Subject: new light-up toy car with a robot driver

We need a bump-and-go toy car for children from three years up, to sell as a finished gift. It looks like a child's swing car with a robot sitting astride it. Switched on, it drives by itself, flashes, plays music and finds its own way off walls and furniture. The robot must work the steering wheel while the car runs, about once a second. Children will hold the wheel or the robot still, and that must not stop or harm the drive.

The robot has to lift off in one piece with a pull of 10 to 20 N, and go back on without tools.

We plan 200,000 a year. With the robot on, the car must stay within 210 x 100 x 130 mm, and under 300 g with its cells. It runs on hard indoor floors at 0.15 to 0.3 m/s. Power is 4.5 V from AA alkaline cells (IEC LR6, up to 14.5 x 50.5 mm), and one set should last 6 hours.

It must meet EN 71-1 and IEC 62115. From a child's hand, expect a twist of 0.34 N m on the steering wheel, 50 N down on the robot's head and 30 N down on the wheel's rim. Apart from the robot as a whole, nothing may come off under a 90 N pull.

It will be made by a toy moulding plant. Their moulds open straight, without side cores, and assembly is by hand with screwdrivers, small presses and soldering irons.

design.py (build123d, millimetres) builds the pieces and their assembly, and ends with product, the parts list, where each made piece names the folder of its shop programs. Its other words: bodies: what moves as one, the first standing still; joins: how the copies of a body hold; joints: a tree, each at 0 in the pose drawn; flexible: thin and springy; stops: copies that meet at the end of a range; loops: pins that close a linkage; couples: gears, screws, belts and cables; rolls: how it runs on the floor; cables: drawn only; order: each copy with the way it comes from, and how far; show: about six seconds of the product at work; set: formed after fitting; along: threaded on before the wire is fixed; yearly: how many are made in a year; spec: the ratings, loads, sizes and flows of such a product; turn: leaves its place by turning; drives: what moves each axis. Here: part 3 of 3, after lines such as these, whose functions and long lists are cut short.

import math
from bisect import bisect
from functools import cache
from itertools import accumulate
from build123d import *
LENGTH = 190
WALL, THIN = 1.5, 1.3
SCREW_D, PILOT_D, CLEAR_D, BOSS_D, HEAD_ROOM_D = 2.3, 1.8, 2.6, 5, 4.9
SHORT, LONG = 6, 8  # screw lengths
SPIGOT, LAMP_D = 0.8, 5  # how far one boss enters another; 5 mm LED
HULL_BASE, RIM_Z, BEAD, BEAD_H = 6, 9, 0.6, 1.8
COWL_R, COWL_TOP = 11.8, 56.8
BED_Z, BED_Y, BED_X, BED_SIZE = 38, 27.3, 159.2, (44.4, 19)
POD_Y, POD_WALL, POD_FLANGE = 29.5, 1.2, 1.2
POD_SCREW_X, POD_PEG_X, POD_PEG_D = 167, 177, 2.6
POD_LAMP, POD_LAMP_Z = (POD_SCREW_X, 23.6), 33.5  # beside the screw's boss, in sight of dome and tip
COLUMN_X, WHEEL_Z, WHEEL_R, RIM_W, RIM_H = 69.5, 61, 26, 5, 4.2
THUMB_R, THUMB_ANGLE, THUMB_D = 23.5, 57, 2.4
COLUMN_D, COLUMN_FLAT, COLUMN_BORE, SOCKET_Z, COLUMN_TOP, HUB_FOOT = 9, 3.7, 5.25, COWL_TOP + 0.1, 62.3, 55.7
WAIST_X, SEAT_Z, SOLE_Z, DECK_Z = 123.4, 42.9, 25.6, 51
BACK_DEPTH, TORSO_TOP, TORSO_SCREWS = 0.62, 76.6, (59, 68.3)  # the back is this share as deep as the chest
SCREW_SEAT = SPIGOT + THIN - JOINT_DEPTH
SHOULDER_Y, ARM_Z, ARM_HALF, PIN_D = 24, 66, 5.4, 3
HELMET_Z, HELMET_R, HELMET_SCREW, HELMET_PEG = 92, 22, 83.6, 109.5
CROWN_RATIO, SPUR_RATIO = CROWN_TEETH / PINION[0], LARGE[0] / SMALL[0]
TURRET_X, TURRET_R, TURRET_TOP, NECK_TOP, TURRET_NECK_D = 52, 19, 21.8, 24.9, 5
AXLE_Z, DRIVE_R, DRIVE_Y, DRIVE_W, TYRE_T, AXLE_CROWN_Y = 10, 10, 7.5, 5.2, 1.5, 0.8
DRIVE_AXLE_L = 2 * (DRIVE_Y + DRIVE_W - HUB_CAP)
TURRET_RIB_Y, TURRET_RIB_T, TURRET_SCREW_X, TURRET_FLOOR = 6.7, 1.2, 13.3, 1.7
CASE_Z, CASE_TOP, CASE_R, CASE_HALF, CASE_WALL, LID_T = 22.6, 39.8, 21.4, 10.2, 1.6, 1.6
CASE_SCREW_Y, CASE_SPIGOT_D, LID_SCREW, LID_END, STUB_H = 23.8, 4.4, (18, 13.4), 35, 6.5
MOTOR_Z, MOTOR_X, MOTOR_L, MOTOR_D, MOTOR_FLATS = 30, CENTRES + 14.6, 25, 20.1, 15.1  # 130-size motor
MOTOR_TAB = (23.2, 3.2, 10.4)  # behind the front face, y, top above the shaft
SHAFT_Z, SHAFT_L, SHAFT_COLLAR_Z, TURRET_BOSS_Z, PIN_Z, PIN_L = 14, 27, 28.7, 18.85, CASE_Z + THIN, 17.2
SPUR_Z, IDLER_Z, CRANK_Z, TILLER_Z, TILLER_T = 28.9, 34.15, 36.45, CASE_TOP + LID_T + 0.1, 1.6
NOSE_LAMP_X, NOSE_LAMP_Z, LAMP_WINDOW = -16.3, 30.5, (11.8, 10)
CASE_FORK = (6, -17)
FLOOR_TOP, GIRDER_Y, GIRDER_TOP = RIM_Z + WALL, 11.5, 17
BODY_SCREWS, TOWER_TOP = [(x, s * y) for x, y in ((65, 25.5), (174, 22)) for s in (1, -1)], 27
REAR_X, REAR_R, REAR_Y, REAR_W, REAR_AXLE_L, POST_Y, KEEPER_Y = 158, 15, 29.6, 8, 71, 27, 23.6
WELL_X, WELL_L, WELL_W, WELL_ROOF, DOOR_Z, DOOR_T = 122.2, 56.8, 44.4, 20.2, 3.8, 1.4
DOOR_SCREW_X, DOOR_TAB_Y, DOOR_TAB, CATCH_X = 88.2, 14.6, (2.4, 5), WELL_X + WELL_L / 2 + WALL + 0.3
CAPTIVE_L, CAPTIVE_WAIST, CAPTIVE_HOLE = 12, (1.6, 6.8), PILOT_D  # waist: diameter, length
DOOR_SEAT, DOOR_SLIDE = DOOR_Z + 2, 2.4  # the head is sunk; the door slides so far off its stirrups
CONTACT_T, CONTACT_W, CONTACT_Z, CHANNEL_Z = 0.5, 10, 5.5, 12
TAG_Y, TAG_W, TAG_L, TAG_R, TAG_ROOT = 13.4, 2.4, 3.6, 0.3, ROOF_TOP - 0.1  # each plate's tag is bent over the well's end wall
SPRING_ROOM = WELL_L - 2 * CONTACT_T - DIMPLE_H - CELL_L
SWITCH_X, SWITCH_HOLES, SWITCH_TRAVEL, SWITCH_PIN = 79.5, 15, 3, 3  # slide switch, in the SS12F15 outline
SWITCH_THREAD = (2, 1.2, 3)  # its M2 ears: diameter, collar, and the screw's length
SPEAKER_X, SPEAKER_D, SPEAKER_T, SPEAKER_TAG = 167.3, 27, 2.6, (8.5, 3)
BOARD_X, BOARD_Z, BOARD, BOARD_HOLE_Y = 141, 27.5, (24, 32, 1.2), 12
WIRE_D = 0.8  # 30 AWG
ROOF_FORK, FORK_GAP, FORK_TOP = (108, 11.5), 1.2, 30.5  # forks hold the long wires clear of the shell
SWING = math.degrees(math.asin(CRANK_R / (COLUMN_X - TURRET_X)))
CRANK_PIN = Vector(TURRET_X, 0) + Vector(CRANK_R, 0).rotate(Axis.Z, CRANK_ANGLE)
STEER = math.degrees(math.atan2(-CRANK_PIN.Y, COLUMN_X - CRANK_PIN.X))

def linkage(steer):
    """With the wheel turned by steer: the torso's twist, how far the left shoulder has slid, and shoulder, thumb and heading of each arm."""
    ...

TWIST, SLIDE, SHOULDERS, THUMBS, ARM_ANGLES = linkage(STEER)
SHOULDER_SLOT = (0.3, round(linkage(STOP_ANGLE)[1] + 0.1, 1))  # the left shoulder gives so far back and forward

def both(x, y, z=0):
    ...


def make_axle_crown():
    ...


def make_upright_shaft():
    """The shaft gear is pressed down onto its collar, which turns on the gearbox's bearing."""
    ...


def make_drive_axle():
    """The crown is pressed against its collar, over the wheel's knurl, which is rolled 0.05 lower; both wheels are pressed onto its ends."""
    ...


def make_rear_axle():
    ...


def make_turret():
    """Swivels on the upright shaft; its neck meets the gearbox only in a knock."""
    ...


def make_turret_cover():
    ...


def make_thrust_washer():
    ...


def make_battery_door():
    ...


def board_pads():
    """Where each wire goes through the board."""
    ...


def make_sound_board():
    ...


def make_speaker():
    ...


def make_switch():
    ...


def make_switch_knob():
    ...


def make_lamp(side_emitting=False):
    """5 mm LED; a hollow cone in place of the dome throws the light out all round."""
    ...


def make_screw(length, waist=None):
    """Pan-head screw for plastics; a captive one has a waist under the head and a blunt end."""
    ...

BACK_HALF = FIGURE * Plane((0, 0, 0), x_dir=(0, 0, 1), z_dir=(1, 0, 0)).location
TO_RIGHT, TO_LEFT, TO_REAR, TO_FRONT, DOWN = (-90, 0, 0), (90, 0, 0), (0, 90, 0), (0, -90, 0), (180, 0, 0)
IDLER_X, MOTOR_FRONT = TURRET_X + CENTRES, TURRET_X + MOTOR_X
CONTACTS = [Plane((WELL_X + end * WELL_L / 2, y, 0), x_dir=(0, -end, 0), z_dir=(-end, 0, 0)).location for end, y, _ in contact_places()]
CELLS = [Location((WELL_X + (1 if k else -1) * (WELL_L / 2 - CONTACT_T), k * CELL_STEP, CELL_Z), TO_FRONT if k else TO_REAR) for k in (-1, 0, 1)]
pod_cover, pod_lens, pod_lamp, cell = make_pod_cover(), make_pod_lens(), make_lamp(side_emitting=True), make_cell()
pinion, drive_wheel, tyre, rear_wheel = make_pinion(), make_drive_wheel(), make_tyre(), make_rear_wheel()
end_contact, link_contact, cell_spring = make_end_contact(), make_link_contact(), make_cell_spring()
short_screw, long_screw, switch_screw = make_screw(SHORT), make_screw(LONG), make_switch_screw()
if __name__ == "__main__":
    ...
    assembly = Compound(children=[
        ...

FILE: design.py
        Location((TURRET_X, 0, SHAFT_Z)) * make_upright_shaft(),  # Upright shaft-1
        Location((TURRET_X, 0, 0)) * make_turret(),  # Turret-1
        Location((TURRET_X, 0, 0)) * make_turret_cover(),  # Turret cover-1
        Location((TURRET_X, 0, TURRET_TOP)) * make_thrust_washer(),  # Thrust washer-1
        Location((TURRET_X, -DRIVE_AXLE_L / 2, AXLE_Z), TO_RIGHT) * make_drive_axle(),  # Drive axle-1
        Location((TURRET_X, 0, AXLE_Z), TO_RIGHT) * make_axle_crown(),  # Axle crown-1
        Location((TURRET_X, -DRIVE_Y, AXLE_Z), TO_LEFT) * drive_wheel,  # Drive wheel-1
        Location((TURRET_X, DRIVE_Y, AXLE_Z), TO_RIGHT) * drive_wheel,  # Drive wheel-2
        Location((TURRET_X, -DRIVE_Y, AXLE_Z), TO_LEFT) * tyre,  # Tyre-1
        Location((TURRET_X, DRIVE_Y, AXLE_Z), TO_RIGHT) * tyre,  # Tyre-2
        Location((REAR_X, -REAR_AXLE_L / 2, REAR_R), TO_RIGHT) * make_rear_axle(),  # Rear axle-1
        Location((REAR_X, REAR_Y, REAR_R), TO_RIGHT) * rear_wheel,  # Rear wheel-1
        Location((REAR_X, -REAR_Y, REAR_R), TO_LEFT) * rear_wheel,  # Rear wheel-2
        Location() * make_battery_door(),  # Battery door-1
        *[place * end_contact for place in CONTACTS[:2]],  # End contact
        *[place * link_contact for place in CONTACTS[2:]],  # Link contact
        *[place * cell_spring for place in CELLS],  # Cell spring
        *[place * Location((0, 0, SPRING_ROOM)) * cell for place in CELLS],  # Cell
        Location((SWITCH_X, 0, FLOOR_TOP)) * make_switch(),  # Switch-1
        Location((SWITCH_X, -SWITCH_TRAVEL / 2, FLOOR_TOP)) * make_switch_knob(),  # Switch knob-1
        Location((SPEAKER_X, 0, FLOOR_TOP)) * make_speaker(),  # Speaker-1
        Location((BOARD_X, 0, BOARD_Z)) * make_sound_board(),  # Sound board-1
        Location((TURRET_X + NOSE_LAMP_X, 0, NOSE_LAMP_Z - 1)) * make_lamp(),  # Nose lamp-1
        *[Location(at) * pod_lamp for at in both(*POD_LAMP, POD_LAMP_Z)],  # Pod lamp
        *[Location((x, y, TOWER_TOP - WALL), DOWN) * long_screw for x, y in BODY_SCREWS],  # Body screw
        *[Location(at, DOWN) * long_screw for at in both(POD_SCREW_X, POD_Y, BED_Z - WALL)],  # Pod screw
        *[BACK_HALF * Location((z, 0, SCREW_SEAT)) * long_screw for z in (*TORSO_SCREWS, HELMET_SCREW)],  # Figure screw
        *[Location(at) * long_screw for at in both(TURRET_X + LID_SCREW[0], LID_SCREW[1], CASE_TOP + LID_T)],  # Lid screw
        *[Location(at) * long_screw for at in both(TURRET_X, CASE_SCREW_Y, CASE_Z + THIN)],  # Gearbox screw
        *[Location((TURRET_X + s * TURRET_SCREW_X, 0, AXLE_Z - SPIGOT - THIN), DOWN) * long_screw for s in (1, -1)],  # Turret screw
        *[Location(at, DOWN) * switch_screw for at in both(SWITCH_X, SWITCH_HOLES / 2, RIM_Z)],  # Switch screw
        *[Location(at) * short_screw for at in both(BOARD_X, BOARD_HOLE_Y, BOARD_Z + BOARD[2])],  # Board screw
        Location((COLUMN_X, 0, HUB_FOOT - THIN), DOWN) * long_screw,  # Steering screw-1
        Location((DOOR_SCREW_X, 0, DOOR_SEAT), DOWN) * make_screw(CAPTIVE_L, CAPTIVE_WAIST),  # Door screw-1
    ])


def copies(name, count):
    return [f"{name}-{k + 1}" for k in range(count)]


def moulded(folder, material, finish):
    return {"folder": folder, "material": material, "finish": finish}


def put(names, way, far):
    return {"put": names.split(", ") if isinstance(names, str) else names, "from": list(way), "travel": far}


def hinge(name, on, at, axis, **more):
    return {"name": name, "type": "hinge", "on": on, "moves": name, "at": list(at), "axis": list(axis), **more}


def travel(angle):
    return sorted(angle(*linkage(steer)) - angle(*linkage(STEER)) for steer in (-SWING, SWING))


def lead(colour, start, *points):
    """A wire that leaves its terminal along start, passes the points, and ends from above in a pad of the board or at the last point."""
    if isinstance(points[-1], str):
        x, y = board_pads()[points[-1]]
        pad = Vector(BOARD_X + x, y, BOARD_Z + BOARD[2])
        toward = pad - Vector(points[-2])
        level = Vector(toward.X, toward.Y).normalized()
        spots = [*map(Vector, points[:-1]), pad - level * 4 + Vector(0, 0, 4), pad]
        last = [level, Vector(0, 0, -1)]
    else:
        spots = list(map(Vector, points))
        last = [spots[-1] - spots[-2]]
    ways = [Vector(start), *((b - a).normalized() + (c - b).normalized() for a, b, c in zip(spots, spots[1:], spots[2:]))]
    ways = ways[: len(spots) - len(last)] + last
    return {"d": WIRE_D, "finish": colour + " plastic", "through": [["frame", list(p), list(way.normalized())] for p, way in zip(spots, ways)]}


BLUE, WHITE, BLACK, RED, GEAR = "#0f52b8 plastic", "#f1ecea plastic", "black plastic", "#8c1a1a translucent plastic", "#f4f0e0 plastic"
MOTOR_NAME, SWITCH_NAME = "DC motor 130 with knurled shaft, 4.5 V 0.8 W", "slide switch 1P2T with M2 ears at 15 mm, 30 V DC 1 A"
UP, BELOW, RIGHT, LEFT = (0, 0, 1), (0, 0, -1), (0, 1, 0), (0, -1, 0)
BEHIND, ASIDE = Vector(1, 0).rotate(Axis.Z, TWIST), Vector(0, 1).rotate(Axis.Z, TWIST)
TAG_X, TAG_Z = WELL_L / 2 + TAG_R + TAG_L, TAG_ROOT + TAG_R + CONTACT_T / 2
SPRUNG = list(zip(copies("Cell spring", 3), ("Link contact-2", "Link contact-1", "End contact-2")))
SWITCH_TAG, LAMP_X, TAB_X = (SWITCH_X + 0.7, FLOOR_TOP + 6.7), TURRET_X + NOSE_LAMP_X, MOTOR_FRONT + MOTOR_TAB[0] + 1
CHANNEL_Y = CASE_HALF + CASE_WALL + 1.5
SWING_TURN = 360 * SPUR_RATIO**2 / CROWN_RATIO  # the drive axle's turn for one swing to and fro

product = {
    "name": "Space Police Racer, light-up toy car with a robot driver",
    "yearly": 200000,
    "pieces": {
        "Body": {**moulded("body", "ABS", BLUE), "set": True},
        "Nose lens": moulded("nose_lens", "PS", RED),
        "Pod cover": moulded("pod_cover", "ABS", BLUE),
        "Pod lens": moulded("pod_lens", "PS", "#b01c1c translucent plastic"),
        "Steering wheel": moulded("steering_wheel", "ABS", WHITE),
        "Column": moulded("column", "ABS", WHITE),
        "Tiller": {**moulded("tiller", "acetal (POM)", GEAR), "flexible": True},  # its prongs are the clutch's springs
        "Legs": moulded("legs", "ABS", WHITE),
        "Torso front": moulded("torso_front", "ABS", WHITE),
        "Torso back": moulded("torso_back", "ABS", WHITE),
        "Helmet front": moulded("helmet_front", "ABS", WHITE),
        "Helmet back": moulded("helmet_back", "ABS", WHITE),
        "Visor": moulded("visor", "ABS", BLACK),
        "Right arm": moulded("right_arm", "ABS", WHITE),
        "Left arm": moulded("left_arm", "ABS", WHITE),
        "Chassis": moulded("chassis", "ABS", BLACK),
        "Battery door": moulded("battery_door", "ABS", BLACK),
        "Gearbox": moulded("gearbox", "ABS", "#d8d4c4 plastic"),
        "Gearbox lid": moulded("gearbox_lid", "ABS", "#d8d4c4 plastic"),
        "Pinion": moulded("pinion", "acetal (POM)", GEAR),
        "Crown gear": moulded("crown_gear", "acetal (POM)", GEAR),
        "Shaft gear": moulded("shaft_gear", "acetal (POM)", GEAR),
        "Idler gear": moulded("idler_gear", "acetal (POM)", GEAR),
        "Crank gear": moulded("crank_gear", "acetal (POM)", GEAR),
        "Axle crown": moulded("axle_crown", "acetal (POM)", GEAR),
        "Thrust washer": moulded("thrust_washer", "acetal (POM)", GEAR),
        "Turret": moulded("turret", "ABS", BLACK),
        "Turret cover": moulded("turret_cover", "ABS", BLACK),
        "Drive wheel": moulded("drive_wheel", "PP", "dark grey plastic"),
        "Tyre": moulded("tyre", "TPE", "black rubber"),
        "Rear wheel": moulded("rear_wheel", "PP", BLACK),
        "Upright shaft": {"folder": "upright_shaft", "material": "cold-heading steel C10C", "finish": "nickel steel"},
        "Gear pin": {"folder": "gear_pin", "material": "cold-heading steel C10C", "finish": "nickel steel"},
        "Drive axle": {"folder": "drive_axle", "material": "cold-heading steel C10C", "finish": "nickel steel"},
        "Rear axle": {"folder": "rear_axle", "material": "cold-heading steel C10C", "finish": "nickel steel"},
        "End contact": {"folder": "end_contact", "material": "steel DC01", "finish": "nickel steel", "set": True},
        "Link contact": {"folder": "link_contact", "material": "steel DC01", "finish": "nickel steel", "set": True},
        "Cell spring": {"folder": "cell_spring", "material": "spring steel", "finish": "nickel steel", "flexible": True},
        "Sound board": {"folder": "sound_board", "material": "FR4", "finish": "green"},

        "Motor": {"bought": MOTOR_NAME, "material": "steel", "finish": "zinc steel", "grams": 16},
        "Motor rotor": {"bought": MOTOR_NAME, "material": "steel", "finish": "steel", "grams": 1},
        "Capacitor": {"bought": "ceramic capacitor 100 nF 50 V", "material": "ceramic", "finish": "#c87a28 plastic", "grams": 0.1},
        "Switch": {"bought": SWITCH_NAME, "material": "steel", "finish": "zinc steel", "grams": 0.9, "threads": [{"male": False, "d": SWITCH_THREAD[0], "pitch": 0.4, "from": list(at), "to": [*at[:2], SWITCH_THREAD[1]]} for at in both(0, SWITCH_HOLES / 2)]},
        "Switch knob": {"bought": SWITCH_NAME, "material": "PA6", "finish": BLACK, "grams": 0.1},
        "Speaker": {"bought": "speaker 27 mm, 8 ohm 0.25 W", "material": "steel", "finish": "zinc steel", "grams": 4.5},
        "Nose lamp": {"bought": "LED 5", "finish": "red plastic"},
        "Pod lamp": {"bought": "side-emitting LED lamp, 5 mm, concave tip, red, 2 V 20 mA", "material": "epoxy", "finish": "red plastic", "grams": 0.3},
        "Cell": {"bought": "CELL AA", "grams": 23},
        **{f"{place} screw": {"bought": f"TAPPING {SCREW_D}x{LONG}"} for place in ("Body", "Pod", "Figure", "Lid", "Gearbox", "Turret", "Steering")},
        "Board screw": {"bought": f"TAPPING {SCREW_D}x{SHORT}"},
        "Door screw": {"bought": f"captive pan-head screw for plastics {SCREW_D} x {CAPTIVE_L}, waisted", "material": "steel", "finish": "zinc steel", "grams": 0.45, "threads": [{"male": True, "d": SCREW_D, "pitch": -1, "from": [0, 0, -CAPTIVE_WAIST[1]], "to": [0, 0, -CAPTIVE_L]}]},
        "Switch screw": {"bought": f"ISO7045 M{SWITCH_THREAD[0]}x{SWITCH_THREAD[2]}"},  # each takes a drop of thread lock, which is not drawn
    },
    "bodies": {
        "frame": ["Chassis-1"],
        "motor": ["Motor rotor-1", "Pinion-1"],
        "crown": ["Crown gear-1"],
        "shaft": ["Upright shaft-1", "Shaft gear-1", "Pinion-2"],
        "idler": ["Idler gear-1"],
        "crank": ["Crank gear-1"],
        "turret": ["Turret-1", "Turret cover-1", *copies("Turret screw", 2)],
        "drive axle": ["Drive axle-1", "Axle crown-1", *copies("Drive wheel", 2), *copies("Tyre", 2)],
        "rear axle": ["Rear axle-1", *copies("Rear wheel", 2)],
        "steering": ["Column-1", "Tiller-1", "Steering wheel-1", "Steering screw-1"],  # tiller and column turn apart only while the clutch slips
        "waist": ["Torso front-1", "Torso back-1", "Helmet front-1", "Helmet back-1", "Visor-1", *copies("Figure screw", 3)],
        "right shoulder": ["Right arm-1"],
        "left shoulder": ["Left arm-1"],
        "switch": ["Switch knob-1"],
    },
    "joins": [
        ["Body-1", "Nose lens-1", "stake"],
        ["Visor-1", "Helmet front-1", "glue"],
        ["Speaker-1", "Chassis-1", "glue"],
        ["Capacitor-1", "Motor-1", "solder"],
        *[[spring, plate, "solder"] for spring, plate in SPRUNG],
        *[[plate, "Chassis-1", "stake"] for plate in copies("End contact", 2) + copies("Link contact", 2)],
        ["Legs-1", "Body-1", "snap"],  # the figure pulls off with about 15 N
        ["Tiller-1", "Column-1", "clamp"],
        ["Motor rotor-1", "Pinion-1", "press"],
        ["Gear pin-1", "Gearbox-1", "press"],
        ["Nose lamp-1", "Gearbox-1", "glue"],
        ["Drive wheel-1", "Tyre-1", "press"],
        ["Drive wheel-2", "Tyre-2", "press"],
        *[["Upright shaft-1", gear, "press"] for gear in ("Shaft gear-1", "Pinion-2")],
        *[["Drive axle-1", hub, "press"] for hub in ("Axle crown-1", *copies("Drive wheel", 2))],
        *[["Rear axle-1", wheel, "press"] for wheel in copies("Rear wheel", 2)],
        *[[lamp, "Chassis-1", "glue"] for lamp in copies("Pod lamp", 2)],
    ],
    "joints": [
        # Bump and go. Both wheels are fast on the axle, so the floor holds the turret's heading and the body trails it, straight within 0.4 m.
        # Each newton of pull puts 10 / 3 N mm on the turret, and loads one tyre with 0.66 N and the other with 0.34. At 0.55 N a tyre and a grip
        # of 0.8 none slips under 0.67 N of pull; running takes 0.12, and a start veers by 15 degrees. Blocked, one tyre slips and the turret
        # walks round the other with up to 2.9 N mm (1.5 at a grip of 0.4), against 0.4 at the greased washer (1.0 dry).
        hinge("turret", "frame", (TURRET_X, 0, CASE_Z + 2), UP, holds_by="load"),
        hinge("drive axle", "turret", (TURRET_X, 0, AXLE_Z), LEFT),
        hinge("rear axle", "frame", (REAR_X, 0, REAR_R), LEFT),
        hinge("shaft", "frame", (TURRET_X, 0, CASE_Z), UP),  # gears and plain bearings are greased; this one runs in ABS at 0.06 m/s
        hinge("crown", "frame", (IDLER_X, 0, MOTOR_Z), UP),
        hinge("motor", "frame", (MOTOR_FRONT, 0, MOTOR_Z), (1, 0, 0)),
        hinge("idler", "frame", (IDLER_X, 0, IDLER_Z + 2), UP),
        hinge("crank", "frame", (TURRET_X, 0, CRANK_Z + 2), UP),
        hinge("steering", "frame", (COLUMN_X, 0, COWL_TOP - 2), UP, range=[-SWING - STEER, SWING - STEER]),
        hinge("waist", "frame", (WAIST_X, 0, DECK_Z + 1), UP, range=travel(lambda twist, *rest: twist)),
        hinge("right shoulder", "waist", SHOULDERS[0] + Vector(0, 0, ARM_Z), UP, range=travel(lambda twist, *rest: rest[-1][0] - twist)),
        {"name": "left shoulder", "type": "turn-slide", "on": "waist", "moves": "left shoulder", "at": SHOULDERS[1] + Vector(0, 0, ARM_Z), "axis": -BEHIND, "about": UP, "range": {"slide": [-SHOULDER_SLOT[0] - SLIDE, SHOULDER_SLOT[1] - SLIDE], "turn": travel(lambda twist, *rest: rest[-1][1] - twist)}},
        {"name": "switch", "type": "slide", "on": "frame", "moves": "switch", "at": [SWITCH_X, 0, FLOOR_TOP + 2], "axis": RIGHT, "range": [0, SWITCH_TRAVEL]},
    ],
    "stops": [{"joint": "switch", "at": at, "between": ["Switch knob-1", "Switch-1"]} for at in (0, SWITCH_TRAVEL)],
    "couples": [
        # This mesh is a differential: the shaft turns by three times the axle plus the turret. The turret's share is left out
        {"follows": "shaft", "drive": "drive axle", "ratio": CROWN_RATIO, "between": ["Pinion-2", "Axle crown-1"]},
        {"follows": "crown", "drive": "shaft", "ratio": -SPUR_RATIO, "between": ["Crown gear-1", "Shaft gear-1"]},
        {"follows": "motor", "drive": "crown", "ratio": -CROWN_RATIO, "between": ["Pinion-1", "Crown gear-1"]},
        {"follows": "idler", "drive": "shaft", "ratio": -1 / SPUR_RATIO, "between": ["Idler gear-1", "Shaft gear-1"]},
        {"follows": "crank", "drive": "idler", "ratio": -1 / SPUR_RATIO, "between": ["Crank gear-1", "Idler gear-1"]},
    ],
    "loops": [
        {"between": ["steering", "crank"], "type": "slot", "at": CRANK_PIN + Vector(0, 0, TILLER_Z + TILLER_T / 2), "axis": UP, "along": Vector(1, 0).rotate(Axis.Z, STEER)},
        {"between": ["steering", "right shoulder"], "at": THUMBS[0] + Vector(0, 0, WHEEL_Z), "axis": UP},
        {"between": ["steering", "left shoulder"], "at": THUMBS[1] + Vector(0, 0, WHEEL_Z), "axis": UP},
    ],
    "rolls": {"along": [-1, 0, 0], "wheels": [["drive axle", *copies("Tyre", 2)], ["rear axle", *copies("Rear wheel", 2)]], "driven_by": "drive axle"},
    # Behind the diode the motor gives 0.74 mN m at 5600 rpm and 2.85 at stall; it is geared 28.8 to 1, at 60% efficiency, for 0.2 m/s.
    "drives": [
        {"joint": "drive axle", "by": ["Motor-1", "Motor rotor-1"], "rated": 0.0128, "peak": 0.049, "speed": 1160},
    ],
    # One rail: three AA cells, 4.5 V, 0.29 A running and 0.7 A as the motor starts or stalls.
    # Cells -> slide switch (1 A; the only stop, it cuts everything) -> diode D5 (1 A) on the board -> fuses F1 and F2 -> loads -> cells.
    # Motor: behind F1 (holds 0.2 A, trips by 0.42) with diode D1, by two wires; 0.18 A at its rated load, 0.59 A stalled. No brake, encoder or sensor.
    # Behind F2 (0.35 A), the speaker: transistor Q1, two wires; the lamps: three chip outputs through 120 ohms each, two wires a lamp.
    # As in all such toys the wires are soldered; every electric part stands on the chassis, and the shell lifts off free.
    "cables": [
        lead("red", (-1, 0, 0), (WELL_X - TAG_X, -TAG_Y, TAG_Z), (85, -9.5, 19.5), (SWITCH_TAG[0], -SWITCH_PIN, SWITCH_TAG[1])),
        lead("red", (1, 0, 0), (SWITCH_TAG[0], 0, SWITCH_TAG[1]), (85.5, 5, 17.5), (86, CHANNEL_Y, 21.5), (92, CHANNEL_Y, 27), (102, CHANNEL_Y - 0.8, 28), (*ROOF_FORK, 28), (114, ROOF_FORK[1] - 0.6, 29), (120, 8.5, 32), "switch"),
        lead("black", (1, 0, 0), (WELL_X + TAG_X, TAG_Y, TAG_Z), (160, 11, 24.5), (161, 6, 30), "battery -"),
        *[lead(colour, (1, 0, 0), (TAB_X, s * (MOTOR_TAB[1] + 0.2), MOTOR_Z + MOTOR_TAB[2] - 0.4), (109, s * 4, 38), (119, 1.5 + s * 1.5, 33.5), pad) for colour, s, pad in (("red", -1, "motor +"), ("black", 1, "motor -"))],
        *[lead("white", UP, (SPEAKER_X + SPEAKER_TAG[0], s * SPEAKER_TAG[1], FLOOR_TOP + SPEAKER_T + 0.4), (173, s * 2.5, 22), (164, s * 1.5 - 1.5, 32), pad) for s, pad in ((-1, "speaker +"), (1, "speaker -"))],
        *[lead(colour, LEFT, (LAMP_X + dx, -0.25, NOSE_LAMP_Z - 4), (LAMP_X + dx + 2, -9, z), (48, CASE_FORK[1] + 0.5, z), (TURRET_X + CASE_FORK[0], CASE_FORK[1], z), (70, -17.6, z), (84, -CHANNEL_Y, z), (102, 0.8 - CHANNEL_Y, z), (ROOF_FORK[0], -ROOF_FORK[1], z), (114, 0.6 - ROOF_FORK[1], z + 1), (121, y, 32), pad) for colour, dx, z, y, pad in (("yellow", -1.25, 27, -7.5, "nose +"), ("black", 1.25, 28.3, -4.5, "nose -"))],
        *[lead(colour, (0, -s, 0), (POD_LAMP[0] + dx, s * (POD_LAMP[1] - 0.25), POD_LAMP_Z - 3.2), (POD_LAMP[0] + dx, s * 18, POD_LAMP_Z - 2.8), (161, s * y, 32.5), f"{side} {pole}") for s, side in ((1, "right"), (-1, "left")) for colour, dx, y, pole in (("blue", -1.25, 12.5, "+"), ("black", 1.25, 9.5, "-"))],
    ],
    "order": [
        put("Chassis-1", UP, 0),
        put("End contact-1", BELOW, 25),
        *[step for spring, plate in SPRUNG for step in ({"group": plate + " sprung", "steps": [put(plate, UP, 0), put(spring, (1 if plate == "Link contact-1" else -1, 0, 0), 8)]}, put(f"@{plate} sprung", BELOW, 25))],
        put("Switch-1, Switch knob-1", UP, 20),
        put(copies("Switch screw", 2), BELOW, 15),
        put("Speaker-1", UP, 20),
        put(copies("Pod lamp", 2), UP, 10),
        {"group": "power unit", "steps": [
            put("Gearbox-1", UP, 0),
            put("Nose lamp-1", BELOW, 20),
            {"group": "shaft", "steps": [put("Upright shaft-1", UP, 0), put("Shaft gear-1", UP, 15)]},
            put("@shaft", UP, 30),
            {"group": "neck", "steps": [put("Turret-1", UP, 0), put("Thrust washer-1", UP, 10)]},
            put("@neck", BELOW, 15),
            put("Pinion-2", BELOW, 12),
            {"group": "motor", "steps": [put("Motor-1, Motor rotor-1", UP, 0), put("Pinion-1", (-1, 0, 0), 8), put("Capacitor-1", UP, 8)]},
            put("@motor", UP, 22),
            put("Crown gear-1", UP, 18),
            put("Gear pin-1", UP, 20),
            put("Idler gear-1", UP, 12),
            put("Crank gear-1", UP, 10),
            put("Gearbox lid-1", UP, 10),
            put(copies("Lid screw", 2), UP, 15),
            {"group": "axle", "steps": [
                put("Drive axle-1", UP, 0),
                put("Axle crown-1", RIGHT, 18),
                {"group": "left wheel", "steps": [put("Drive wheel-1", UP, 0), put("Tyre-1", LEFT, 8)]},
                put("@left wheel", LEFT, 12),
                {"group": "right wheel", "steps": [put("Drive wheel-2", UP, 0), put("Tyre-2", RIGHT, 8)]},
                put("@right wheel", RIGHT, 12),
            ]},
            put("@axle", BELOW, 15),
            put("Turret cover-1", BELOW, 15),
            put(copies("Turret screw", 2), BELOW, 20),
        ]},
        put("@power unit", UP, 35),
        put(copies("Gearbox screw", 2), UP, 25),
        put("Tiller-1", UP, 10),  # over stub and crank pin, in full view
        put("Sound board-1", UP, 15),  # with its wires soldered in
        put(copies("Board screw", 2), UP, 15),
        {"group": "rear", "steps": [put("Rear axle-1", UP, 0), put("Rear wheel-1", RIGHT, 12), put("Rear wheel-2", LEFT, 12)]},
        put("@rear", UP, 35),
        {"group": "shell", "steps": [
            put("Body-1", UP, 0),
            put("Nose lens-1", BELOW, 45),
            put(copies("Pod lens", 2), UP, 20),
            put(copies("Pod cover", 2), UP, 20),
            put(copies("Pod screw", 2), BELOW, 40),
            put("Column-1", BELOW, 60),
            put("Steering wheel-1", UP, 12),
            put("Steering screw-1", BELOW, 55),
        ]},
        put("@shell", UP, 60),
        put(copies("Body screw", 4), BELOW, 30),
        {"group": "figure", "steps": [
            put("Torso front-1", UP, 0),
            {"group": "helmet", "steps": [put("Helmet front-1", UP, 0), put("Visor-1", BEHIND, 30), put("Helmet back-1", BEHIND, 10), put("Figure screw-3", BEHIND, 30)]},
            put("@helmet", BEHIND, 30),
            put("Legs-1", BEHIND, 45),
            {"put": ["Right arm-1"], "path": [BEHIND * 4, ASIDE * 20]},
            {"put": ["Left arm-1"], "path": [BEHIND * 4, ASIDE * -20]},
            put("Torso back-1", BEHIND, 30),
            put(copies("Figure screw", 2), BEHIND, 25),
        ]},
        put("@figure", UP, 45),
        *[put(name, BELOW, 25) for name in copies("Cell", 3)],
        {"put": ["Battery door-1"], "path": [[-DOOR_SLIDE, 0, 0], [0, 0, -10]]},
        put("Door screw-1", BELOW, 16),  # its thread is driven through the door once, and stays behind it
    ],
    "show": [
        {"light": True, "seconds": 0.5},
        {"move": {"drive axle": SWING_TURN}, "seconds": 2.5, "steady": True},
        {"move": {"turret": 360}, "seconds": 1.2},
        {"move": {"drive axle": 2 * SWING_TURN}, "seconds": 2.5, "steady": True},
    ],
    "spec": {
        "size": [LENGTH, 86, 115], "grams": 255, "volts": 4.5, "watts": 1.3, "run_hours": 6,
        # A child's hand: a twist of the wheel, a lean on the head and a push on the rim
        "loads": [{"joint": "steering", "newton_metres": 0.34}, {"on": "Helmet front-1", "newtons": 50, "way": list(BELOW)}, {"on": "Steering wheel-1", "newtons": 30, "way": list(BELOW), "at": [COLUMN_X - THUMB_R, 0, WHEEL_Z]}],
    },
}
